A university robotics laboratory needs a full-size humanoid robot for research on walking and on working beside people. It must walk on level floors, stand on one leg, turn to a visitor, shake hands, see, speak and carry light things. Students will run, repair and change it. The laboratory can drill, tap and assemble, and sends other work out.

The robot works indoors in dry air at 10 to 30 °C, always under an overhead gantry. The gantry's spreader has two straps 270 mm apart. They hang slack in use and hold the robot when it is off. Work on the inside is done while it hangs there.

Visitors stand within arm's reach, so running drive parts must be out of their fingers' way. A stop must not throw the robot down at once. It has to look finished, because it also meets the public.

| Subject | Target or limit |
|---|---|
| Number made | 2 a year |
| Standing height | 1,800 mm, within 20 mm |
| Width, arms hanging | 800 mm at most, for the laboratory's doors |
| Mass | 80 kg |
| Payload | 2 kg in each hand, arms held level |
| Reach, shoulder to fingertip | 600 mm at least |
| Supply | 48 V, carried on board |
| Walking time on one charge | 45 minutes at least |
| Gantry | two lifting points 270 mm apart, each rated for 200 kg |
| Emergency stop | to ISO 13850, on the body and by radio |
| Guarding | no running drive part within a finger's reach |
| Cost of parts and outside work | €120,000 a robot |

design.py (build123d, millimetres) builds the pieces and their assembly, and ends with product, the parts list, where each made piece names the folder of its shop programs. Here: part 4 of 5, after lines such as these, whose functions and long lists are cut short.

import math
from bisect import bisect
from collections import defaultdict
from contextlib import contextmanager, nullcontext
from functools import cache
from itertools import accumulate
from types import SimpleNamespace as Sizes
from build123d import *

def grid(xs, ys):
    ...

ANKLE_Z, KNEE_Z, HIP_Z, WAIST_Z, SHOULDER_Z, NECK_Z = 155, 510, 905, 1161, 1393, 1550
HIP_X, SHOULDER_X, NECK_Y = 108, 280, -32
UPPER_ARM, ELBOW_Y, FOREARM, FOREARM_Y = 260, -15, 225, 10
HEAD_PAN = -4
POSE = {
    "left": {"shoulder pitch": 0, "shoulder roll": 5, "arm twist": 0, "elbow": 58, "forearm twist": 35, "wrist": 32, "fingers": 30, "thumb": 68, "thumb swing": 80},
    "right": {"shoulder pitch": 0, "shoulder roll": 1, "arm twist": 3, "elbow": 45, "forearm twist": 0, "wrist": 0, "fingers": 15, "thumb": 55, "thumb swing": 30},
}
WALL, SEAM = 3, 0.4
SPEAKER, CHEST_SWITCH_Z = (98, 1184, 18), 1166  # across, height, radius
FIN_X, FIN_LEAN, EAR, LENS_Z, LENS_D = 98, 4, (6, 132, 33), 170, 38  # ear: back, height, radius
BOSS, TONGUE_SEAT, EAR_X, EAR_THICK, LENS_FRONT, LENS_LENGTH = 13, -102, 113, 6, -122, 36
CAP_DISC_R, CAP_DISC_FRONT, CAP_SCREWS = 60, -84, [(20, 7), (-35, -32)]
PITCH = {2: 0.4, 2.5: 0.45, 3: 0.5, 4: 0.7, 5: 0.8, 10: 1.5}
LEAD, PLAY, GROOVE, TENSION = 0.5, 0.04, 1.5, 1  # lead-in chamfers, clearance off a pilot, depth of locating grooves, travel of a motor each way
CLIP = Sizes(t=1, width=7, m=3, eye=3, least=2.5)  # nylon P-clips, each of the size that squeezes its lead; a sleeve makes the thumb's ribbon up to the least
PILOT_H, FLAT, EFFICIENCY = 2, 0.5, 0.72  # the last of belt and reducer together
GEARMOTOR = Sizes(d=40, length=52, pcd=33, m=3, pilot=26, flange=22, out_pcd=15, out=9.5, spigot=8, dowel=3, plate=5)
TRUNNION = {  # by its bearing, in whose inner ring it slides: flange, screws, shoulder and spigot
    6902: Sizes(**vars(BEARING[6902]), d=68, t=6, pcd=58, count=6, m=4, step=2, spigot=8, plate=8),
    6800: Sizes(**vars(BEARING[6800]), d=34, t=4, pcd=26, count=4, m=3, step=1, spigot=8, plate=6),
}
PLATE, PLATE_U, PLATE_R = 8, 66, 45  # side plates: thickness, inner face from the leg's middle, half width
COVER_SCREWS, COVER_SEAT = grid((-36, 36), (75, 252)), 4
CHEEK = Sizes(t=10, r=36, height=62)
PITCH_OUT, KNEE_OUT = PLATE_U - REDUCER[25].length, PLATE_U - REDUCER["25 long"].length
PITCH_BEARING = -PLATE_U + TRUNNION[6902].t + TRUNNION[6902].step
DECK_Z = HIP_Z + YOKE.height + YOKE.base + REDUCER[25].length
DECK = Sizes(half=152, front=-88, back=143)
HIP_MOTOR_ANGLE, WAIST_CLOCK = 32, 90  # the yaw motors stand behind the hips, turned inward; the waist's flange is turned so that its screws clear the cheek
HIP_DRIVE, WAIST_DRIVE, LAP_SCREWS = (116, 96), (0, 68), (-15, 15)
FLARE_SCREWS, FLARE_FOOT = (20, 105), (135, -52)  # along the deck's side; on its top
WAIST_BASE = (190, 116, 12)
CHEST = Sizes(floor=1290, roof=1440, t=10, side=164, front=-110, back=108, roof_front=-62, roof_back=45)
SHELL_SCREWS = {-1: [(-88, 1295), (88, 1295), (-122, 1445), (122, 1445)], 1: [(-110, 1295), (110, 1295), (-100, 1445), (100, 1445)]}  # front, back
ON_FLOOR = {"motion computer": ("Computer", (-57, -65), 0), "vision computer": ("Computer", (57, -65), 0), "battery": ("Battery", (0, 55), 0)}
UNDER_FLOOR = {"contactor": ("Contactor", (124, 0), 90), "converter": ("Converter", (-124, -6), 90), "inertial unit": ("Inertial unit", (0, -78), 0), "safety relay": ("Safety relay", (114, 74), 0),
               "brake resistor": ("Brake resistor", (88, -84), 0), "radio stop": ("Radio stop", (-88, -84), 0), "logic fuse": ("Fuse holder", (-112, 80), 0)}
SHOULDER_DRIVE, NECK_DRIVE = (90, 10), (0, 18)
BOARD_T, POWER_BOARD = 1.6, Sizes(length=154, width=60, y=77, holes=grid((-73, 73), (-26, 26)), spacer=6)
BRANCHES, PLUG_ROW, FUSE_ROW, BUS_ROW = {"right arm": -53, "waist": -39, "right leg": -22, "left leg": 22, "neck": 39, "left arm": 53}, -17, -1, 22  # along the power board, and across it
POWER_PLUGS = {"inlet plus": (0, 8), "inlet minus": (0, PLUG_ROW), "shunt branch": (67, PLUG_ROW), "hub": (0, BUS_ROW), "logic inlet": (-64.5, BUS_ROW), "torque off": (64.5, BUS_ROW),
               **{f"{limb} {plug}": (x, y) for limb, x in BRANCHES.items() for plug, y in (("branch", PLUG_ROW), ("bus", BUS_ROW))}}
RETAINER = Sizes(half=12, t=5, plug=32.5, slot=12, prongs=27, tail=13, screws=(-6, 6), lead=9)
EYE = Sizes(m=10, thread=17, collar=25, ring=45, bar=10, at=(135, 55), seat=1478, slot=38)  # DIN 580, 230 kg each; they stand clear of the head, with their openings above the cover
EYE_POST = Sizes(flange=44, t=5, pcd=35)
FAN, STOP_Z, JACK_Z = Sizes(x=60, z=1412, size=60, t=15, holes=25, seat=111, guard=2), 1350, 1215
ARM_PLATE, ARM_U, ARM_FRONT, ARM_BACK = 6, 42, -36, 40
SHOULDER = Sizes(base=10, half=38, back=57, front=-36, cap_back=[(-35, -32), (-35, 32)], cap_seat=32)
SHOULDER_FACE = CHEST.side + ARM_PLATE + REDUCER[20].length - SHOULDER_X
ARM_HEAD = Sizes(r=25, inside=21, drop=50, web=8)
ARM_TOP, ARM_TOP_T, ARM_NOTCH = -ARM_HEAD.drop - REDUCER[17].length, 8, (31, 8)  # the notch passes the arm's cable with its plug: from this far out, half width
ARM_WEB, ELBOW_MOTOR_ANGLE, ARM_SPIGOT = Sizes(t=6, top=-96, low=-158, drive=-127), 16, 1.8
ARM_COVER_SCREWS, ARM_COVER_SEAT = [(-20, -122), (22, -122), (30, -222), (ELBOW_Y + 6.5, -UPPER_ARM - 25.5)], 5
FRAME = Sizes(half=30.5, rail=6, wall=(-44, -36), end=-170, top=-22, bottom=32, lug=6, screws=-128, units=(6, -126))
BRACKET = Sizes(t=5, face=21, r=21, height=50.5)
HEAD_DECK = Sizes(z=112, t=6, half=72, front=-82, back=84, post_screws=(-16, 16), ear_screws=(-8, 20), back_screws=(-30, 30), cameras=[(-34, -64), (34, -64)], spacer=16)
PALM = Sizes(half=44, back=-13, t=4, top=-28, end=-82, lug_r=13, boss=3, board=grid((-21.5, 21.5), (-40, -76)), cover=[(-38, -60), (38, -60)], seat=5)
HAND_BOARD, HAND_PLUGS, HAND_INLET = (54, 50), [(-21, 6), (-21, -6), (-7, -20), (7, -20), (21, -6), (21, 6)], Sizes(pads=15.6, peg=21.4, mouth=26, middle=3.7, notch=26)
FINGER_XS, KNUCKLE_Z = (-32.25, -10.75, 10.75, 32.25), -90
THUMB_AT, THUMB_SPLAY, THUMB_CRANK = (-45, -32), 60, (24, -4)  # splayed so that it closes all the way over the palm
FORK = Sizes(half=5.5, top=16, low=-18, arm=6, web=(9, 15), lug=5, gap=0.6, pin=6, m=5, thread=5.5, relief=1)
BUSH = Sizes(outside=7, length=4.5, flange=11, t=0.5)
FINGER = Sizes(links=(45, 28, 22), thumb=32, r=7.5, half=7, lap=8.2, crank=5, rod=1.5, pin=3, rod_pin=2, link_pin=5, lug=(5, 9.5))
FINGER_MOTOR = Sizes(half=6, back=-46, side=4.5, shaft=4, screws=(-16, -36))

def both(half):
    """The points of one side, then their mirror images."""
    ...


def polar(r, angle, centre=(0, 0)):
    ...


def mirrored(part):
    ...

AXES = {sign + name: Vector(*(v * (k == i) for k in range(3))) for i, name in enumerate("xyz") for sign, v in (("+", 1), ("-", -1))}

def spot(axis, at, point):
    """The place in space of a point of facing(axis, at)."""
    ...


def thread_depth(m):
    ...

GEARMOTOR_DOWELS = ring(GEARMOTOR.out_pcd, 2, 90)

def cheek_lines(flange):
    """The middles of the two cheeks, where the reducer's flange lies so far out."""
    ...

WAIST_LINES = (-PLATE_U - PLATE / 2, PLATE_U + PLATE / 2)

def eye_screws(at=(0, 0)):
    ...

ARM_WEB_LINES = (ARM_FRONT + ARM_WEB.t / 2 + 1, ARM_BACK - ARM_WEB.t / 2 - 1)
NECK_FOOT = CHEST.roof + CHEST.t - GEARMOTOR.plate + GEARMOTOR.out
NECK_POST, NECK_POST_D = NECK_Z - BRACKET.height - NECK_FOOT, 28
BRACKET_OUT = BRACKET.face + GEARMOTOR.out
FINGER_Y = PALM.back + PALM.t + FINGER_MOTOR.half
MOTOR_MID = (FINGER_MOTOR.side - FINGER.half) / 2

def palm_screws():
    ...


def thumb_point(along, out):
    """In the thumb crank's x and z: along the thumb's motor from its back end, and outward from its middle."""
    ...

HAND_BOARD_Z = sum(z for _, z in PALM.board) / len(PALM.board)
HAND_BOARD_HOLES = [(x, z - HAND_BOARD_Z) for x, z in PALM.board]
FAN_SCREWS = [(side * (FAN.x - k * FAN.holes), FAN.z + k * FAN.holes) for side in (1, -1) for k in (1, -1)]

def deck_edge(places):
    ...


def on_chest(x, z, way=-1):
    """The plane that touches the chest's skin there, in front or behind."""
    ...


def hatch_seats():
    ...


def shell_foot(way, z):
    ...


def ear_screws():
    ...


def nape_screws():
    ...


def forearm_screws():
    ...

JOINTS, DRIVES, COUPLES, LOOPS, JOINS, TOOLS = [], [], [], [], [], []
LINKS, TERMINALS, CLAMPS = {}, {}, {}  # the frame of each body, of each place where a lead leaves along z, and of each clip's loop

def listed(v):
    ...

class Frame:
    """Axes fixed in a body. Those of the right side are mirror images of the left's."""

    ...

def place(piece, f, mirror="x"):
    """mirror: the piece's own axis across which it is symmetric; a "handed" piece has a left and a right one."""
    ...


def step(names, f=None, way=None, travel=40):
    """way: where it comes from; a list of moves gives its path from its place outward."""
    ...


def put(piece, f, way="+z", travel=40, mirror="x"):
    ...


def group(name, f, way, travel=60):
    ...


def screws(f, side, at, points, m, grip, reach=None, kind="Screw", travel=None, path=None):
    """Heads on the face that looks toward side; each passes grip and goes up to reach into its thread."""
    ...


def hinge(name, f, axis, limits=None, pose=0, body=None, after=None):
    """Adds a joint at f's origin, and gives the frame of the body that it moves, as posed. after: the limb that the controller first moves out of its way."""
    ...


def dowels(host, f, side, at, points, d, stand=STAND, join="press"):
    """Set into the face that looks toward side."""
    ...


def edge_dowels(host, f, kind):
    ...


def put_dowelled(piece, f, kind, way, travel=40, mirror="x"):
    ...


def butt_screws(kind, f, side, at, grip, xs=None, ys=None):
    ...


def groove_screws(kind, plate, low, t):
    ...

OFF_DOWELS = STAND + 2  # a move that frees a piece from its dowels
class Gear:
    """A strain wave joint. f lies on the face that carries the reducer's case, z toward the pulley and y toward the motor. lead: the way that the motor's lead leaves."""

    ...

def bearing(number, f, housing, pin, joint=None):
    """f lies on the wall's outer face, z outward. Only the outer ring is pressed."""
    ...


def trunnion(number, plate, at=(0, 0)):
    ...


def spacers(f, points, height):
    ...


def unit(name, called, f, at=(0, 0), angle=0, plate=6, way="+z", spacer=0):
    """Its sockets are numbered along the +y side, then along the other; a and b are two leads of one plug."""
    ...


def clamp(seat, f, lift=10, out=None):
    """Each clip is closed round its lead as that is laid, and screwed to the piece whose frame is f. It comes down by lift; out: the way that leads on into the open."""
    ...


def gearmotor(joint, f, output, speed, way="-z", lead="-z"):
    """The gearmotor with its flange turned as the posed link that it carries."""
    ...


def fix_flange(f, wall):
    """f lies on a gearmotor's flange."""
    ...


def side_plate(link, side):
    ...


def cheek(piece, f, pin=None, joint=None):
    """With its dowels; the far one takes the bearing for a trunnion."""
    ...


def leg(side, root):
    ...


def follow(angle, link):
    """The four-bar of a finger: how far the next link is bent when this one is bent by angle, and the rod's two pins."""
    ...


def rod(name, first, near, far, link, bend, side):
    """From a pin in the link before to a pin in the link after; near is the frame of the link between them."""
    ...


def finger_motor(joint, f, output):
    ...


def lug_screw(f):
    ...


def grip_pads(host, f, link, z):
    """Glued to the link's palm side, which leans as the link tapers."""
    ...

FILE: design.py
def finger(name, f, bend, thumb=False, after=None):
    root = hinge(name, f, "+z", (0, 90), bend, f"{name} root", after)
    second = follow(bend, 0)[0]
    middle = hinge(f"{name} middle", root.at((FINGER.links[0], 0, 0)), "+z", pose=second)
    step(motor := finger_motor(name, f, root))
    if not thumb:
        JOINS.append([put("Palm pad", f.at((sum(FINGER_MOTOR.screws) / 2, FINGER_MOTOR.half, MOTOR_MID), "+y"), travel=3), motor[0], "glue"])
    grip_pads(put("Root link", root, mirror="y", travel=20), root, "root", 0)
    lug_screw(root)
    grip_pads(put("Thumb tip" if thumb else "Middle link", middle, "-z", 12, "y"), middle, "thumb" if thumb else "middle", -0.5)
    put("Shoulder screw 3x5", middle.at((0, 0, -FINGER.link_pin), "-z").on(root), travel=12)
    if not thumb:
        tip = hinge(f"{name} tip", middle.at((FINGER.links[1], 0, 0)), "+z", pose=follow(second, 1)[0])
        grip_pads(put("Tip link", tip, travel=16, mirror="y"), tip, "tip", 0.5)
        put("Shoulder screw 3x5", tip.at((0, 0, -FINGER.link_pin), "-z"), travel=12)
        rod(f"{name} rod 2", root, middle, tip, 1, second, 1)
    rod(f"{name} rod 1", f, root, middle, 0, bend, -1)


def hand(side, h):
    pose = POSE[side]
    base = h.at((THUMB_AT[0], FINGER_Y, THUMB_AT[1]), "+z", "-x")
    palm, ends = put("Palm", h, mirror="handed"), [base.up(FORK.top), base.at((0, 0, FORK.low), "-z")]
    for end in ends:
        JOINS.append([put("Thumb bush", end.up(FORK.gap - BUSH.t), "-z", 8), palm, "press"])
    for name, x in zip(("index", "long", "ring", "little"), FINGER_XS):
        with group(f"{side} {name} finger", h, "+y", 40):
            finger(f"{side} {name} finger", h.at((x, FINGER_Y, KNUCKLE_Z), "+x", "-z"), pose["fingers"], after={f"{side} thumb swing": -pose["thumb swing"]} if name == "index" else None)
    crank = hinge(f"{side} thumb swing", base, "-z", (0, 95), pose["thumb swing"], f"{side} thumb crank")
    (x, z), along = thumb_point(-FINGER_MOTOR.back, 0), polar(1, THUMB_SPLAY - 90)
    thumb = crank.at((x, -MOTOR_MID, z), "+y", (along[0], 0, along[1]))
    with group(f"{side} thumb", h, "+y", 60):
        finger(f"{side} thumb", thumb, pose["thumb"], True)
        put("Thumb crank", crank, (-along[1], 0, along[0]), 20, "y")
        screws(thumb, "-y", -FINGER_MOTOR.half - PALM.t, grid(FINGER_MOTOR.screws, [MOTOR_MID]), 2, PALM.t)
        step(finger_motor(f"{side} thumb swing", base, crank), base, [(0, 0, -5), (-40, 0, 0)])
        lug_screw(crank)
    for end in ends:  # the pins line the crank up; only then is its motor screwed down
        put(f"Shoulder screw {FORK.pin}x{FORK.pin}", end.up(FORK.pin).on(crank), travel=14)
    screws(h, "-y", PALM.back, palm_screws(), 2, PALM.t)
    board = h.at((0, PALM.back - PALM.boss, HAND_BOARD_Z), "-y")
    put("Hand board", board)
    TERMINALS[f"{side} hand board 1"] = board.at((0, HAND_INLET.mouth, BOARD_T + HAND_INLET.middle), "+y")
    TERMINALS.update({f"{side} hand board {k}": board.at((*at, BOARD_T)) for k, at in enumerate(HAND_PLUGS, 2)})
    screws(board, "+z", BOARD_T, HAND_BOARD_HOLES, 2.5, BOARD_T)
    clamp("thumb crank", crank)
    clamp("palm", h)
    put("Hand cover", h, "-y")
    screws(h, "-y", PALM.back - PALM.seat, PALM.cover, 2.5, PALM.seat, PALM.t)
    TOOLS.append({"on": f"Palm {side}-1", "at": listed(h.point((0, 25, KNUCKLE_Z))), "payload_kg": 2})  # in a wrapped grip: each finger presses with 15 N or more at its root link's pads

def arm(side, chest):
    pose, s = POSE[side], SHOULDER
    yoke = hinge(f"{side} shoulder pitch", chest.at((SHOULDER_X, 0, SHOULDER_Z)), "-x", (-45, 135), pose["shoulder pitch"], f"{side} shoulder")
    head = hinge(f"{side} shoulder roll", yoke, "-y", (-10, 90), pose["shoulder roll"], f"{side} arm head")
    upper = hinge(f"{side} arm twist", head, "-z", (-90, 90), pose["arm twist"], f"{side} upper arm")
    fore = hinge(f"{side} elbow", upper.at((0, ELBOW_Y, -UPPER_ARM)), "-x", (0, 140), pose["elbow"], f"{side} forearm")
    wrist = hinge(f"{side} forearm twist", fore.at((0, FOREARM_Y, -FOREARM)), "-z", (-90, 90), pose["forearm twist"], f"{side} wrist")
    palm = hinge(f"{side} wrist bend", wrist.at(x="+y"), "+x", (-45, 45), pose["wrist"], f"{side} hand")
    back, front = yoke.at((0, s.back, 0), "+y", "-z"), yoke.at((0, s.front, 0), "-y", "+z")
    outer, inner = upper.at((ARM_U, 0, 0), "+x"), upper.at((-ARM_U - ARM_PLATE, 0, 0), "+x")
    pitch = Gear(f"{side} shoulder pitch", "shoulder pitch", chest.at((CHEST.side + ARM_PLATE, 0, SHOULDER_Z), "-x"), yoke, 50, 150, 90 + pose["shoulder pitch"])
    roll = Gear(f"{side} shoulder roll", "shoulder roll", back, head, 50, 150, 90 - pose["shoulder roll"], "+x")
    twist = Gear(f"{side} arm twist", "in line", upper.at((0, 0, ARM_TOP), "-z"), head, 20, 180, -pose["arm twist"], "+x")
    elbow = Gear(f"{side} elbow", "elbow", outer.at((ELBOW_Y, -UPPER_ARM, 0)).spun(-ELBOW_MOTOR_ANGLE), fore, 28, 180, ELBOW_MOTOR_ANGLE - pose["elbow"], "+x")
    with group(f"{side} arm", chest, "+x", 60):
        stirrup = put("Arm head", head)
        twist.reducer("+z")
        twist.fix_output(ARM_HEAD.web)
        roll.reducer("+z")
        roll.fix_output(s.back - roll.g.length - ARM_HEAD.inside)
        bearing(6800, head.at((0, s.front + TRUNNION[6800].t + TRUNNION[6800].step, 0), "-y"), stirrup, yoke)
        put("Shoulder back", back)
        roll.fix_case()
        roll.belt()
        with group(f"{side} shoulder base", yoke, [(0, -OFF_DOWELS, 0), (-40, 0, 0)]):
            pitch.reducer("+z")
            edge_dowels(put("Shoulder base", base := yoke.at((SHOULDER_FACE, 0, 0), "+x", "-z")), base, "shoulder")
            pitch.fix_output(s.base - 5.5)
        groove_screws("shoulder", back, -SHOULDER_FACE - s.base, ARM_PLATE)
        with group(f"{side} shoulder front", front, "+z", 25):
            put("Shoulder front", front)
            trunnion(6800, front)
        groove_screws("shoulder", front, -SHOULDER_FACE - s.base, ARM_PLATE)

        top = upper.up(ARM_TOP - ARM_TOP_T)
        with group(f"{side} twist motor", top, "-z", 30):
            edge_dowels(put("Arm top", top), top, "arm top")
            shaft = twist.motor(top.spun(180), twist.rotor, ARM_TOP_T - PILOT_H - 3)[1]
        JOINS.append([shaft, twist.wave, "glue"])  # the key carries the torque; retaining compound keeps the hub on
        twist.fix_case(ARM_TOP_T)
        with group(f"{side} lower arm", outer, "+z", 110):
            frame = put("Forearm frame", fore, mirror="handed")
            elbow.reducer("+z")
            elbow.fix_output(FRAME.lug)
            bearing(6800, fore.at((TRUNNION[6800].t + TRUNNION[6800].step - ARM_U, 0, 0), "-x"), frame, upper)
            put("Arm drive plate", outer, mirror="handed")
            elbow.fix_case()
            elbow.belt()
            face, bracket = fore.at((0, FOREARM_Y, FRAME.end + GEARMOTOR.plate), "-z"), wrist.at((0, 0, BRACKET.height), "-z", "+y")
            gearmotor(f"{side} forearm twist", face, bracket.up(-GEARMOTOR.out), 200, [(0, 0, -13), (0, 70, 0)])
            unit("Servo drive", f"{side} forearm drive", fore.at((FRAME.half, 0, 0), "+x"), FRAME.units, 90)
            unit("Hand converter", f"{side} hand converter", fore.at((-FRAME.half, *FRAME.units), "-x", "-y"), angle=90)
            put("Bracket", bracket, mirror="y")
            fix_flange(bracket, BRACKET.t)
            gearmotor(f"{side} wrist bend", wrist.at((0, BRACKET.face, 0), "+y"), palm.at((BRACKET.face, 0, 0), "+x"), 200, lead="-y")
            with group(f"{side} hand", palm, [(OFF_DOWELS, 0, 0), (0, 0, -80)]):
                hand(side, palm)
            fix_flange(palm.at((BRACKET_OUT, 0, 0), "+x"), BRACKET.t)
        put_dowelled("Arm web", upper.at((0, ARM_FRONT + 1, 0), "+y", "-x"), "arm web", [(OFF_DOWELS, 0, 0), (0, 0, -40)])
        with group(f"{side} arm web", upper, [(-OFF_DOWELS, 0, 0), (0, 40, 0)]):
            edge_dowels(put("Arm web", web := upper.at((0, ARM_BACK - 1, 0), "-y")), web, "arm web")
            unit("Servo drive", f"{side} arm drive", web.up(ARM_WEB.t), (0, ARM_WEB.drive))
        with group(f"{side} arm side", inner, "-z", 25):
            put("Arm idle plate", inner, mirror="handed")
            trunnion(6800, upper.at((-ARM_U, ELBOW_Y, -UPPER_ARM), "-x"))
        for plate, way, at in ((outer, "+z", ARM_PLATE), (inner, "-z", 0)):
            butt_screws("arm top", plate, way, at, ARM_PLATE, ys=[ARM_TOP - ARM_TOP_T / 2])
            butt_screws("arm web", plate, way, at, ARM_PLATE, xs=ARM_WEB_LINES)

        for seat, f in (("shoulder base", base), ("arm drive plate", outer), ("arm idle plate", inner), ("forearm", fore), ("wrist bracket", bracket)):
            clamp(seat, f)
        for name, way, face in (("upper", "-y", FRAME.top - COVER_SEAT), ("lower", "+y", FRAME.bottom + COVER_SEAT)):
            put(f"Forearm cover {name}", fore, way, 70)
            screws(fore, way, face, forearm_screws(), 3, COVER_SEAT, kind="Button screw")
        put("Arm cover", upper, "+x", 70, "handed")
        screws(outer, "+z", ARM_PLATE + ARM_COVER_SEAT, ARM_COVER_SCREWS, 3, ARM_COVER_SEAT, kind="Button screw")
        put("Cap front", yoke, "-y", 90, "handed")
        screws(yoke, "-y", s.front - ARM_PLATE - s.cap_seat, CAP_SCREWS, 3, s.cap_seat)
        put("Cap back", yoke, "+y", 90, "handed")
        screws(yoke, "+y", s.back + ARM_PLATE + COVER_SEAT, s.cap_back, 3, COVER_SEAT, kind="Button screw")
    pitch.fix_case()
    pitch.belt(out := [(0, -25, 0), (-150, 0, 0)])
    pitch.guard(out[1:])


# ---------------------------------------------------------------- trunk and head
def on_plane(f, plane, depth=0):
    return f.at(plane.offset(-depth).origin, plane.z_dir, plane.x_dir)


def head(chest):
    neck = hinge("neck pan", chest.at((0, NECK_Y, NECK_Z)), "+z", (-70, 70), HEAD_PAN, "neck")
    skull = hinge("neck tilt", neck, "+x", (-30, 30), body="head")
    h, foot = HEAD_DECK, neck.up(NECK_FOOT - NECK_Z)
    gearmotor("neck pan", foot.up(-GEARMOTOR.out).spun(-HEAD_PAN).on(chest), foot.up(-GEARMOTOR.out).spun(90), 150)
    dowels(put("Neck post", foot), foot, "+z", NECK_POST, GEARMOTOR_DOWELS, GEARMOTOR.dowel)
    put("Bracket", foot.up(NECK_POST))
    fix_flange(foot, NECK_POST + BRACKET.t)
    gearmotor("neck tilt", neck.at((BRACKET.face, 0, 0), "+x"), skull.at((BRACKET.face, 0, 0), "+x"), 150)
    put("Head post", post := skull.at((BRACKET_OUT, 0, 0), "+x"))
    fix_flange(post, h.t)
    put("Head deck", deck := skull.up(h.z))
    screws(deck, "+z", h.t, grid([BRACKET_OUT + h.t / 2], h.post_screws), 3, h.t)
    for side, at in zip(("right", "left"), h.cameras):
        unit("Camera", f"{side} camera", deck.at((*at, 0), "-z", "-x"), spacer=h.spacer)
    for seat, f in (("neck bracket", foot.up(NECK_POST)), ("head post", post), ("head deck", deck), ("roof", chest.up(CHEST.roof))):
        clamp(seat, f)
    TERMINALS["forehead camera"] = skull.at((0, LENS_FRONT + LENS_LENGTH, LENS_Z), "+y")
    with group("helmet", skull, "-y", 200):
        shell = put("Helmet front", skull)
        JOINS.append([put("Visor", skull, [(0, 40, 0), (0, 0, 6), (0, 160, 0)]), shell, "glue"])
        JOINS.append([put("Brow", skull, "-y", 100), shell, "glue"])
        JOINS.append([put("Forehead camera", skull.at((0, LENS_FRONT, LENS_Z), "-y")), shell, "glue"])
    for way, x in (("+x", "+y"), ("-x", "-y")):
        put("Ear", skull.at(Vector(0, *EAR[:2]) + AXES[way] * EAR_X, way, x))
        screws(skull, way, AXES[way].X * (EAR_X + EAR_THICK - 3.5), ear_screws(), 3, EAR_X + EAR_THICK - 3.5 - h.half, 6.5)
    put("Helmet back", skull, "+y", 80)
    screws(skull, "+y", h.back + COVER_SEAT, nape_screws(), 3, COVER_SEAT, kind="Button screw")


def mirror_of(f):
    return Frame(f.body, f.origin, -f.x, f.y, f.z)


def chest_frame(waist, chest, yaw, pitch):
    c, axis, t = CHEST, chest.up(WAIST_Z), WAIST_BASE[2]
    base, far = waist.up(WAIST_Z - CHEEK.height - t), waist.at((PITCH_BEARING + CHEEK.t, 0, WAIST_Z), "-x", "-y")
    near_line, far_line = cheek_lines(PITCH_OUT)
    put("Waist base", base)
    with group("waist flange cheek", base, "+z", 20):
        cheek("Flange cheek", waist.at((PITCH_OUT - CHEEK.t, 0, WAIST_Z), "+x"))
    butt_screws("cheek", base, "-z", 5.5, t - 5.5, xs=[near_line])
    yaw.reducer("+z")
    yaw.fix_output(t - 5.5)
    pitch.reducer("+z")
    pitch.fix_output(CHEEK.t)
    with group("waist bearing cheek", base, "+z", 120):
        cheek("Bearing cheek", far, chest, pitch.joint)
    butt_screws("cheek", base, "-z", 5.5, t - 5.5, xs=[far_line])
    put_dowelled("Waist drive plate", side_plate(axis, 1), "waist", "+z")
    pitch.fix_case()
    pitch.belt()
    pitch.guard()
    with group("waist side", inner := side_plate(axis, -1), "+z", 30):
        edge_dowels(put("Waist idle plate", inner), inner, "waist")
        trunnion(6902, inner)
        unit("Servo drive", "waist drive", inner.up(PLATE), WAIST_DRIVE, plate=PLATE)
    floor, roof = chest.up(c.floor), chest.up(c.roof)
    with group("chest floor", floor, "+z", 80):
        edge_dowels(put("Chest floor", floor), floor, "chest")
        for called, (name, at, angle) in UNDER_FLOOR.items():
            unit(name, called, floor.at((*at, 0), "-z"), angle=angle, plate=c.t)
        board = floor.at((0, POWER_BOARD.y, -POWER_BOARD.spacer), "-z")
        spacers(board.up(-POWER_BOARD.spacer), POWER_BOARD.holes, POWER_BOARD.spacer)
        put("Power board", board)
        TERMINALS.update({name: board.at((*at, BOARD_T)) for name, at in POWER_PLUGS.items()})
        screws(board, "+z", BOARD_T, POWER_BOARD.holes, 3, BOARD_T + POWER_BOARD.spacer, 9)
        for side in POSE:
            put("Plug retainer", seat := floor.at((BRANCHES[f"{side} leg"], c.back + RETAINER.t, c.t / 2), "-y"), "-z", 30)
            screws(seat, "-z", 0, grid(RETAINER.screws, [0]), 3, RETAINER.t, kind="Button screw")
            clamp(f"{side} retainer", seat)
    butt_screws("waist", floor, "+z", c.t - 4.5, c.t - 4.5, xs=WAIST_LINES)
    for half in (chest, mirror_of(chest)):
        put("Shoulder plate", plate := half.at((c.side + ARM_PLATE, 0, SHOULDER_Z), "-x", "-y"), "-z")
        if half is chest:
            with group("chest roof", roof, [(-OFF_DOWELS, 0, 0), (0, 0, 60)]):
                chest_roof(roof)
        butt_screws("chest", plate, "-z", 0, ARM_PLATE - GROOVE, ys=[level + c.t / 2 - SHOULDER_Z for level in (c.floor, c.roof)])
        clamp("shoulder plate", plate)
        clamp("roof side", half.up(c.roof), 30, "-y")
    clamp("waist cheek", far)
    clamp("waist plate", inner)


def chest_roof(roof):
    edge_dowels(put("Chest roof", roof), roof, "chest")
    for called, half, at in (("left shoulder", roof, SHOULDER_DRIVE), ("neck", roof, NECK_DRIVE), ("right shoulder", mirror_of(roof), SHOULDER_DRIVE)):
        unit("Servo drive", f"{called} drive", half.at((*at, 0), "-z"), plate=CHEST.t)
    for at in both([EYE.at]):
        put("Eye post", post := roof.at((*at, 0)), "-z", 45)
        screws(post, "-z", -EYE_POST.t, eye_screws(), 4, EYE_POST.t, CHEST.t)
        put("Lifting eye", post.up(EYE.seat - CHEST.roof), travel=20)


def chest_covers(chest):
    with group("chest front", chest, "-y", 180):
        shell = put("Chest front", chest)
        for side, way in (("left", 1), ("right", -1)):
            JOINS.append([put("Speaker", seat := on_plane(chest, on_chest(way * SPEAKER[0], SPEAKER[1]), 2.5 + WALL).at(z="-z"), travel=20), shell, "glue"])
            TERMINALS.update({f"{side} speaker": seat.at((-5, 0, 15)), f"{side} speaker 2": seat.at((5, 0, 15))})
        JOINS.append([put("Rocker switch", seat := on_plane(chest, on_chest(0, CHEST_SWITCH_Z), 1.5), travel=25), shell, "snap"])
        TERMINALS.update({f"switch {k}": seat.at((x, 0, -18), "-z") for k, x in ((1, -4), (2, 4))})
        for (x, z), y in hatch_seats():
            JOINS.append([put("Insert M3x6", chest.at((x, y, z), "-y"), travel=25), shell, "press"])
    with group("chest back", chest, "+y", 160):
        shell = put("Chest back", chest)
        for x, z in FAN_SCREWS:
            JOINS.append([put("Insert M3x6", chest.at((x, FAN.seat, z), "-y"), travel=10), shell, "press"])
        step([place("Fan", chest.at((x, FAN.seat, FAN.z), "-y")) for x in (FAN.x, -FAN.x)], chest, "-y")
        step([place("Fan guard", chest.at((x, FAN.seat - FAN.t, FAN.z), "-y")) for x in (FAN.x, -FAN.x)], chest, "-y")
        TERMINALS.update({f"{side} fan": chest.at((way * (FAN.x + FAN.size / 2), FAN.seat - FAN.t / 2, FAN.z), (way, 0, 0), "+y") for side, way in (("left", 1), ("right", -1))})
        screws(chest, "-y", FAN.seat - FAN.t - FAN.guard, FAN_SCREWS, 3, FAN.t + FAN.guard, 8, kind="Button screw")
        put("Stop button", button := on_plane(chest, on_chest(0, STOP_Z, 1), 1))
        TERMINALS["stop button"] = button.at((0, 0, -15), "-y").up(11)
        put("Stop button nut", button.up(-WALL - 4), "-z", 20)
        put("Charging jack", jack := on_plane(chest, on_chest(0, JACK_Z, 1), 1))
        TERMINALS["charging jack"] = jack.at((0, 0, -13), "-z")
        put("Jack nut", jack.up(-WALL - 2), "-z", 14)
    for way, points in SHELL_SCREWS.items():
        for q in points:
            screws(chest, "+y" if way > 0 else "-y", shell_foot(way, q[1]) + way * COVER_SEAT, [q], 4, COVER_SEAT)
    put("Breastplate", chest, "-y", 100)
    for q, y in hatch_seats():
        screws(chest, "-y", y - COVER_SEAT, [q], 3, COVER_SEAT, kind="Button screw")


def robot():
    pelvis = LINKS["pelvis"] = Frame("pelvis", Vector(0, 0, 0), AXES["+x"], AXES["+y"], AXES["+z"])
    waist = hinge("waist yaw", pelvis.up(WAIST_Z), "+z", (-42, 42), body="waist").up(-WAIST_Z)
    chest = hinge("waist pitch", waist.up(WAIST_Z), "+x", (-10, 30), body="chest").up(-WAIST_Z)
    yaw = Gear("waist yaw", "waist yaw", pelvis.at((0, 0, DECK_Z + PLATE), "-z"), waist, 80, 100, WAIST_CLOCK, "-y")
    pitch = Gear("waist pitch", "waist", side_plate(chest.up(WAIST_Z), 1), waist, 150, 100, lead="-x")
    put("Pelvis deck", pelvis.up(DECK_Z))
    leg("left", pelvis)
    leg("right", mirror_of(pelvis))
    with group("trunk", pelvis, "+z", 60):
        chest_frame(waist, chest, yaw, pitch)
    yaw.fix_case(path=[(0, 0, 48), (0, 160, 0)])
    yaw.belt()
    yaw.guard([(0, 0, 70), (0, -200, 0)])
    clamp("deck", pelvis.up(DECK_Z))
    clamp("deck rib", pelvis.up(DECK_Z), 100, "+y")
    for half in (pelvis, mirror_of(pelvis)):
        clamp("deck side", half.up(DECK_Z), 100, "+y")
        put("Hip flare", half, "+x", 240, "handed")
        screws(half, "+x", DECK.half + COVER_SEAT, deck_edge(FLARE_SCREWS), 4, COVER_SEAT, kind="Button screw", travel=75)
    put("Lap panel", pelvis, "-y", 70)
    put("Tongue", pelvis, "-y")
    screws(pelvis, "-y", TONGUE_SEAT - 7, deck_edge(LAP_SCREWS), 4, DECK.front - TONGUE_SEAT + 7, 9)
    arm("left", chest)
    arm("right", mirror_of(chest))
    head(chest)
    for called, (name, at, angle) in ON_FLOOR.items():
        unit(name, called, chest.up(CHEST.floor + CHEST.t), at, angle, CHEST.t - 1, "+y" if at[1] > 0 else "-y")
    chest_covers(chest)


# ---------------------------------------------------------------- cables: diameter, colour, the two terminals, and points along the way
# A lead that crosses a joint is clamped in a CLIP on each side of it, so that its plugs take neither pull nor bend; its other points say how it lies at rest. Beside it
# stand its length between the clips, and the most that this loop takes when drawn taut round the parts, anywhere in the ranges of all the joints that it crosses.
# Leads are laid before the covers go on, through open notches and windows that pass their plugs. Plugs, edge guards and the ties of leads that don't move aren't drawn
TRUNK_CABLES = [  # single cores are red, and black where they are a return; the other black ones have several cores
    (8, "red", "battery 3", "contactor stud 2", {"chest": [(89, 115, 139), (103, 121, 115), (119, 88, 83)]}),
    (8, "red", "contactor stud 1", "inlet plus", {"chest": [(89, 42, 72), (19, 65, 89)]}),
    (8, "black", "battery 1", "inlet minus", {"chest": [(-71, 118, 137), (-51, 122, 82), (-23, 123, 71), (-2, 113, 82)]}),
    (9, "black", "left leg branch", "left hip drive 2", {"chest": [CLIP, (23, 85, 31)], "waist": [(12, 62, -13), (-15, 48, -64), (-21, 61, -109)], "pelvis": [(0, 85, 1029), CLIP]}),  # 311 long, taut 283
    (9, "black", "right leg branch", "right hip drive 2", {"chest": [CLIP, (-17, 87, 32)], "waist": [(-4, 73, -10), (19, 55, -83), (18, 65, -125)], "pelvis": [(-3, 81, 1021), CLIP]}),  # 311 long, taut 283
    (5, "black", "waist branch", "waist drive 1", {"chest": [(-55, 87, 91), (-81, 36, 109)]}),
    (5, "black", "left arm branch", "left shoulder drive 4", {"chest": [(64, 101, 102), (85, 111, 107), (100, 108, 178), (93, 89, 245)]}),
    (5, "black", "right arm branch", "right shoulder drive 4", {"chest": [(-76, 109, 96), (-97, 123, 128), (-99, 106, 216), (-92, 86, 249)]}),
    (4, "black", "neck branch", "neck drive 5", {"chest": [(48, 106, 104), (60, 122, 116), (22, 96, 235)]}),
    (4, "black", "shunt branch", "brake resistor 6", {"chest": [(77, 87, 101), (85, 52, 98)]}),
    (6.5, "black", "waist drive 4", "waist yaw motor", {"chest": [(-81, 25, 32), CLIP, (-77, 57, -29)],
        "pelvis": [(-66, 67, 1118), (0, 97, 1102), CLIP, (12, 4, 998), (3, -30, 952)]}),  # 240 long, taut 217
    (6.5, "black", "waist drive 3", "waist pitch motor", {"chest": [(-84, -39, 120), (-66, -60, 124), (-41, -62, 107)]}),
    (2.5, "black", "waist drive 6", "waist pitch encoder", {"chest": [(-81, -22, 43), CLIP, (-76, -56, 27), (-68, -60, 20)], "waist": [CLIP, (-29, -19, -14)]}),  # 67 long, taut 53
    (3, "black", "neck drive 1", "neck pan motor", {"chest": [(-28, -25, 215)]}),
    (3, "black", "neck drive 3", "neck tilt motor", {"chest": [(22, -37, 275), CLIP, (-12, -86, 291), (-17, -84, 318)], "neck": [CLIP, (-40, -1, -24), (-42, 0, -7)]}),  # 100 long, taut 85
    (3, "black", "charging jack", "battery 5", {"chest": [(-3, 54, 90), (-2, 8, 130)]}),
    (2.5, "red", "battery 2a", "logic fuse 6", {"chest": [(-25, 109, 143), (-82, 107, 119)]}),
    (2.5, "red", "logic fuse 2", "switch 2", {"chest": [(-110, 15, 69), (-39, -107, 38)]}),
    (2.5, "red", "switch 1", "converter 3a", {"chest": [(-25, -119, 16), (-135, -61, 77), (-161, -44, 97)]}),
    (2.5, "red", "logic fuse 3", "contactor 2", {"chest": [(-59, 47, 113), (74, 46, 108)]}),
    (2.5, "red", "contactor 3", "converter 2", {"chest": [(79, -11, 141), (-122, 12, 97), (-162, 6, 106)]}),
    (2.5, "black", "converter 3b", "battery 2b", {"chest": [(-156, -2, 104), (-117, 45, 100), (-61, 100, 113), (-26, 116, 138)]}),
    (3, "black", "converter 5", "motion computer 1", {"chest": [(-88, -6, 127), (-86, -12, 142)]}),
    (3, "black", "converter 6", "vision computer 1", {"chest": [(-63, -51, 109), (9, -8, 139)]}),
    (3, "black", "converter 1a", "right fan", {"chest": [(-170, 61, 140), (-128, 88, 206)]}),
    (3, "black", "converter 1b", "left fan", {"chest": [(-161, 63, 115), (-100, 105, 122), (93, 107, 222), (103, 105, 240)]}),
    (3, "black", "converter 4a", "safety relay 6", {"chest": [(-72, 48, 112), (-18, 42, 106), (62, 61, 91), (108, 103, 107)]}),
    (3, "black", "safety relay 5", "stop button", {"chest": [(86, 111, 127), (14, 118, 158)]}),
    (3, "black", "safety relay 3", "radio stop 6", {"chest": [(123, 47, 118), (39, 47, 116), (-41, -35, 109)]}),
    (3, "black", "safety relay 2", "motion computer 2", {"chest": [(60, 45, 110), (-32, 9, 135)]}),
    (3, "black", "safety relay 1", "contactor 1", {"chest": [(97, 21, 120)]}),
    (3, "black", "safety relay 4", "torque off", {"chest": [(90, 110, 95), (74, 82, 84)]}),
    (4.5, "black", "converter 4b", "logic inlet", {"chest": [(-63, 16, 94), (-52, 41, 92)]}),
    (6, "black", "motion computer 3", "hub", {"chest": [(-27, -4, 139), (-19, 28, 100), (-7, 47, 102)]}),
    (3, "black", "motion computer 5", "inertial unit 2", {"chest": [(-26, -120, 133)]}),
    (3, "black", "motion computer 6", "vision computer 4", {"chest": [(-6, -122, 147)]}),
    (3, "black", "motion computer 4", "right speaker", {"chest": [(-100, -124, 134), (-97, -116, 66)]}),
    (3, "black", "right speaker 2", "left speaker", {"chest": [(-42, -115, 27), (39, -115, 28)]}),
    (3, "black", "left camera 2", "vision computer 6", {"head": [(37, -31, 77), CLIP, (40, -21, 46)], "neck": [(58, -11, -4), (10, -32, -55)],
        "chest": [CLIP, (59, -79, 249), (74, -108, 196), (86, -118, 155)]}),  # 198 long, taut 179
    (3, "black", "right camera 2", "vision computer 5", {"head": [(-76, -4, 97), CLIP, (15, -39, 93), (20, -45, 55), (-15, -44, 4)],
        "neck": [(-30, -39, -31), (-28, -36, -55)], "chest": [CLIP, (10, -75, 253), (34, -105, 200), (52, -120, 158)]}),  # 254 long, taut 230
    (3, "black", "forehead camera", "vision computer 2", {"head": [(0, -75, 166), CLIP, (-10, -3, 109), (-4, 0, 62), (1, -35, 7)],
        "chest": [(-6, -71, 354), (-4, -70, 334), CLIP, (29, -55, 254), (51, -16, 179), (56, -13, 154)]}),  # 269 long, taut 244
]
LIMB_CABLES = [  # all have several cores, in red sleeves at the ankles and black ones elsewhere, and the fingers' are ribbons
    (9, "black", "hip drive 3", "thigh drive 1", {"pelvis": [(47, 59, 1022), CLIP], "hip yoke": [(-86, -13, 95), (-44, -38, 39), (-5, -30, -9)],
        "hip cross": [(34, 0, -70)], "thigh": [CLIP, (27, 48, -141)]}),  # 306 long, taut 278
    (9, "black", "thigh drive 5", "shin drive 2", {"thigh": [CLIP], "shin": [(51, 59, 96), (21, 52, 29), CLIP, (-3, 34, -38), (-2, 0, -63)]}),  # 203 long, taut 177
    (3, "red", "shin drive 6", "amplifier 3", {"shin": [(19, -47, -172), CLIP, (11, -45, -228), (5, -33, -261)], "ankle cross": [(10, -10, 55)],
        "foot": [(18, -14, 17), (-3, -53, -45), (-27, -41, -110), CLIP, (19, -96, -130)]}),  # 370 long, taut 337
    (3, "red", "force sensor", "amplifier 2", {}),
    (6.5, "black", "hip drive 1", "hip yaw motor", {"pelvis": [(85, 123, 1035), (75, 128, 1025), (66, 140, 977)]}),
    (6.5, "black", "hip drive 4", "hip roll motor", {"pelvis": [(148, 117, 1038), (156, 106, 1039), CLIP],
        "hip yoke": [(56, 47, 142), (54, 30, 135), CLIP, (36, -11, 80), (29, -20, 77)]}),  # 98 long, taut 91
    (6.5, "black", "thigh drive 2", "hip pitch motor", {"thigh": [(-25, 34, -111), (-42, 11, -110)]}),
    (7.5, "black", "thigh drive 6", "knee motor", {"thigh": [(-36, 54, -252)]}),
    (6.5, "black", "shin drive 4", "ankle pitch motor", {"shin": [(-48, -49, -215)]}),
    (6.5, "red", "shin drive 5", "ankle roll motor", {"shin": [(-1, -48, -171), CLIP, (-5, -40, -237)], "ankle cross": [(-9, -16, 67), (-17, 18, 11)],
        "foot": [(-41, 32, -67), CLIP, (-32, -32, -91), (-18, -36, -85), (-5, -29, -79)]}),  # 308 long, taut 280
    (2.5, "black", "hip drive 6", "hip roll encoder", {"pelvis": [(150, 67, 1044), CLIP], "hip yoke": [(74, 19, 94), (69, 12, 72)], "hip cross": [(31, -1, 42), CLIP, (2, -40, 1)]}),  # 169 long, taut 152
    (2.5, "black", "thigh drive 3", "hip pitch encoder", {"thigh": [(-31, 44, -137), CLIP], "hip cross": [(-9, -19, -74), (16, 5, -56), CLIP, (-26, 25, -11)]}),  # 157 long, taut 141
    (2.5, "black", "thigh drive 4", "knee encoder", {"thigh": [(26, 48, -208), CLIP, (1, 42, -274), (31, 74, -308), (32, 40, -331)], "shin": [CLIP, (-10, 11, 10), (-30, 3, 2)]}),  # 200 long, taut 181
    (2.5, "red", "shin drive 1", "ankle pitch encoder", {"shin": [(-45, -46, -103), CLIP, (-50, -44, -184), (-44, -45, -223)],
        "ankle cross": [(-44, -53, 102), (-58, -63, 45), CLIP, (-31, -3, 10)]}),  # 218 long, taut 197
    (2.5, "red", "shin drive 3", "ankle roll encoder", {"shin": [(41, -47, -103), CLIP, (52, -47, -174), (48, -45, -195)],
        "ankle cross": [(45, -36, 112), (59, -67, 52), CLIP, (7, -31, 16)]}),  # 234 long, taut 212
    (5, "black", "shoulder drive 6", "arm drive 6", {"chest": [(122, 50, 263), CLIP], "shoulder": [(-75, 40, 8), (-28, 30, 65), (-10, -17, 26)],
        "arm head": [(24, 12, -20)], "upper arm": [(56, -10, -53), CLIP, (42, -2, -161), (28, 15, -165)]}),  # 356 long, taut 325
    (4, "black", "arm drive 5", "forearm drive 3", {"upper arm": [(-18, 26, -181), CLIP, (-29, 18, -259)], "forearm": [(-2, -19, -21), CLIP, (18, -26, -87), (34, -24, -102)]}),  # 131 long, taut 116
    (3, "black", "forearm drive 6", "hand converter 3", {"forearm": [(11, 43, -108), (-32, 36, -111)]}),
    (3.5, "black", "hand converter 4", "hand board 1", {"forearm": [(-33, -25, -166), CLIP, (10, -15, -174)], "wrist": [(41, 7, 38), (41, 13, 17)], "hand": [CLIP]}),  # 131 long, taut 116
    (4.5, "black", "shoulder drive 1", "shoulder pitch motor", {"chest": [(61, -31, 253), (36, -13, 194)]}),
    (4.5, "black", "shoulder drive 3", "shoulder roll motor", {"chest": [(114, -21, 273), CLIP, (164, -76, 246), (172, -57, 201)], "shoulder": [CLIP, (-57, -24, -35)]}),  # 162 long, taut 146
    (4.5, "black", "arm drive 1", "arm twist motor", {"upper arm": [(-26, 18, -92), (-36, 2, -92), (-37, -10, -111), (-28, -2, -156)]}),
    (4.5, "black", "arm drive 4", "elbow motor", {"upper arm": [(-27, 39, -182), (-33, 32, -194)]}),
    (3, "black", "forearm drive 2", "forearm twist motor", {"forearm": [(33, -25, -120), (14, -18, -98)]}),
    (3, "black", "forearm drive 1", "wrist bend motor", {"forearm": [(37, -23, -151), (30, -25, -168), CLIP, (-22, -24, -177)], "wrist": [(-42, -20, 59), (-40, -4, 51), CLIP, (0, -21, 30)]}),  # 104 long, taut 78
    (1.2, "black", "index finger motor", "hand board 3", {"hand": [(-26, -27, -49)]}),
    (1.2, "black", "long finger motor", "hand board 2", {"hand": [(-35, -14, -43), (-28, -24, -43)]}),
    (1.2, "black", "ring finger motor", "hand board 7", {"hand": [(32, -11, -41), (27, -24, -47)]}),
    (1.2, "black", "little finger motor", "hand board 6", {"hand": [(29, -25, -44)]}),
    (1.2, "black", "thumb motor", "hand board 4", {"thumb crank": [(17, -7, 3), CLIP, (2, -9, 13)], "hand": [(-36, -1, -5), (-36, -11, -5), CLIP, (-34, -18, -41), (-19, -23, -60)]}),  # 50 long, taut 35
    (1.2, "black", "thumb swing motor", "hand board 5", {"hand": [(12, -13, -26), (10, -22, -44)]}),
]
TAIL = Sizes(drop=32, ys=(BUS_ROW - 5, PLUG_ROW + 5))  # a branch's signal cores part from its power pair, and bow over the fuse to their own plug


def lay(d, colour, start, end, way, side=""):
    """A cable between two terminals, through points that move with the links. Those of the right limbs are mirror images of the left's."""
    ends = [TERMINALS.get(f"{side} {name}") or TERMINALS[name] for name in (start, end)]
    links = {body: LINKS.get(f"{side} {body}") or (mirror_of(LINKS[body]) if side == "right" else LINKS[body]) for body in way}
    stops = [(CLAMPS[f.body, f.hand, end] if p is CLIP else f.at(p), p) for body, f in links.items() for p in way[body]]
    line = [ends[0].origin, *(f.origin for f, _ in stops), ends[1].origin]
    through = [(ends[0].body, ends[0].origin, ends[0].z)]
    for (f, p), before, after in zip(stops, line, line[2:]):
        along = f.z * math.copysign(1, f.z.dot(after - before))
        through += [(f.body, f.origin + along * k * CLIP.width / 2, along) for k in (-1, 1)] if p is CLIP else [(f.body, f.origin, None)]
    through.append((ends[1].body, ends[1].origin, -ends[1].z))
    runs = [(b[1] - a[1]).normalized() for a, b in zip(through, through[1:])]
    ways = [(runs[k - 1] + runs[k]).normalized() if v is None else v for k, (*_, v) in enumerate(through)]
    return {"d": d, "finish": f"{colour} rubber", "through": [[body, listed(at), listed(v)] for (body, at, _), v in zip(through, ways)]}


def cables():
    z = CHEST.floor - WAIST_Z - TAIL.drop
    tails = [lay(2.5, "black", f"{limb} bus", f"{limb} branch", {"chest": [(x, POWER_BOARD.y - y, z) for y in TAIL.ys]}) for limb, x in BRANCHES.items()]
    return [lay(*row) for row in TRUNK_CABLES] + tails + [lay(*row, side=side) for side in POSE for row in LIMB_CABLES]


def both_sides(**angles):
    return {f"{side} {joint.replace('_', ' ')}": angle for side in POSE for joint, angle in angles.items()}


def grip(side, angle):
    return {f"{side} {name}": angle for name in ("index finger", "long finger", "ring finger", "little finger", "thumb")}


def stride(side, lift):
    return {f"{side} hip pitch": lift, f"{side} knee": 1.5 * lift, f"{side} ankle pitch": 0.4 * lift, f"{side} hip roll": 0.1 * lift, f"{side} ankle roll": -0.1 * lift, f"{side} hip yaw": 0.2 * lift}


MOVES = [
    (1, {"waist yaw": -15, "waist pitch": 6, "neck pan": -20, "neck tilt": 10, "right shoulder pitch": 35, "right elbow": 15, "right arm twist": 10, "right forearm twist": 10,
         **both_sides(shoulder_roll=10), "left shoulder pitch": 20}),
    (0.5, {**grip("right", 25), "right thumb": 10, "right thumb swing": 10, "right elbow": 35, "right wrist bend": 12}),
    (0.4, {"right elbow": 10}),
    (1.2, {**grip("right", -10), **grip("left", -25), "left thumb swing": -60, "waist yaw": 10, "waist pitch": 0, "neck pan": 20, "neck tilt": -8, "right shoulder pitch": 15, "right arm twist": 0,
           "left shoulder pitch": 85, "left shoulder roll": 40, "left elbow": 35, "left arm twist": -25, "left forearm twist": 40, "left wrist bend": -45}),
    (0.5, {"left arm twist": 20, "left wrist bend": -20}),
    (1, {**stride("right", 45), "waist yaw": 0, "neck pan": 0, "neck tilt": 0, "left shoulder pitch": 30, "left shoulder roll": 12, "left elbow": 0, "left arm twist": 0, "left forearm twist": 0}),
    (1, {**stride("right", 0), **stride("left", 45), "left shoulder pitch": 10, "right shoulder pitch": 30}),
    (1, {**stride("left", 0), **grip("left", 0), **grip("right", 0), **both_sides(shoulder_pitch=0, shoulder_roll=0, elbow=0, forearm_twist=0, wrist_bend=0, thumb_swing=0)}),
]


def show():
    pose = {d["joint"]: 0 for d in DRIVES}
    return [{"move": (pose := pose | move), "seconds": seconds} for seconds, move in MOVES]

# ---------------------------------------------------------------- the list of pieces
A7075, A6061, BLACK, BRIGHT, WHITE, DARK = "aluminium 7075-T6", "aluminium 6061-T6", "black anodised", "aluminium", "#eeeeea paint", "#47484a paint"
SHAPES, PIECES = {}, {}


def made(name, material, finish, make, *sizes, folder=None, handed=False):
    for title, flip in ((f"{name} left", False), (f"{name} right", True)) if handed else ((name, False),):
        SHAPES[title] = (lambda: mirrored(make(*sizes))) if flip else (lambda: make(*sizes))
        PIECES[title] = {"folder": folder or title.lower().replace(" ", "_"), "material": material, "finish": finish}


def bought(name, what, make, *sizes, **more):
    SHAPES[name], PIECES[name] = (lambda: make(*sizes)), {"bought": what, **more}


def threads(side, at, points, m, depth=None):
    return [{"male": False, "d": m, "pitch": PITCH[m], "from": listed(spot(side[1], at, p)), "to": listed(spot(side[1], at, p) - AXES[side] * (depth or thread_depth(m)))} for p in points]
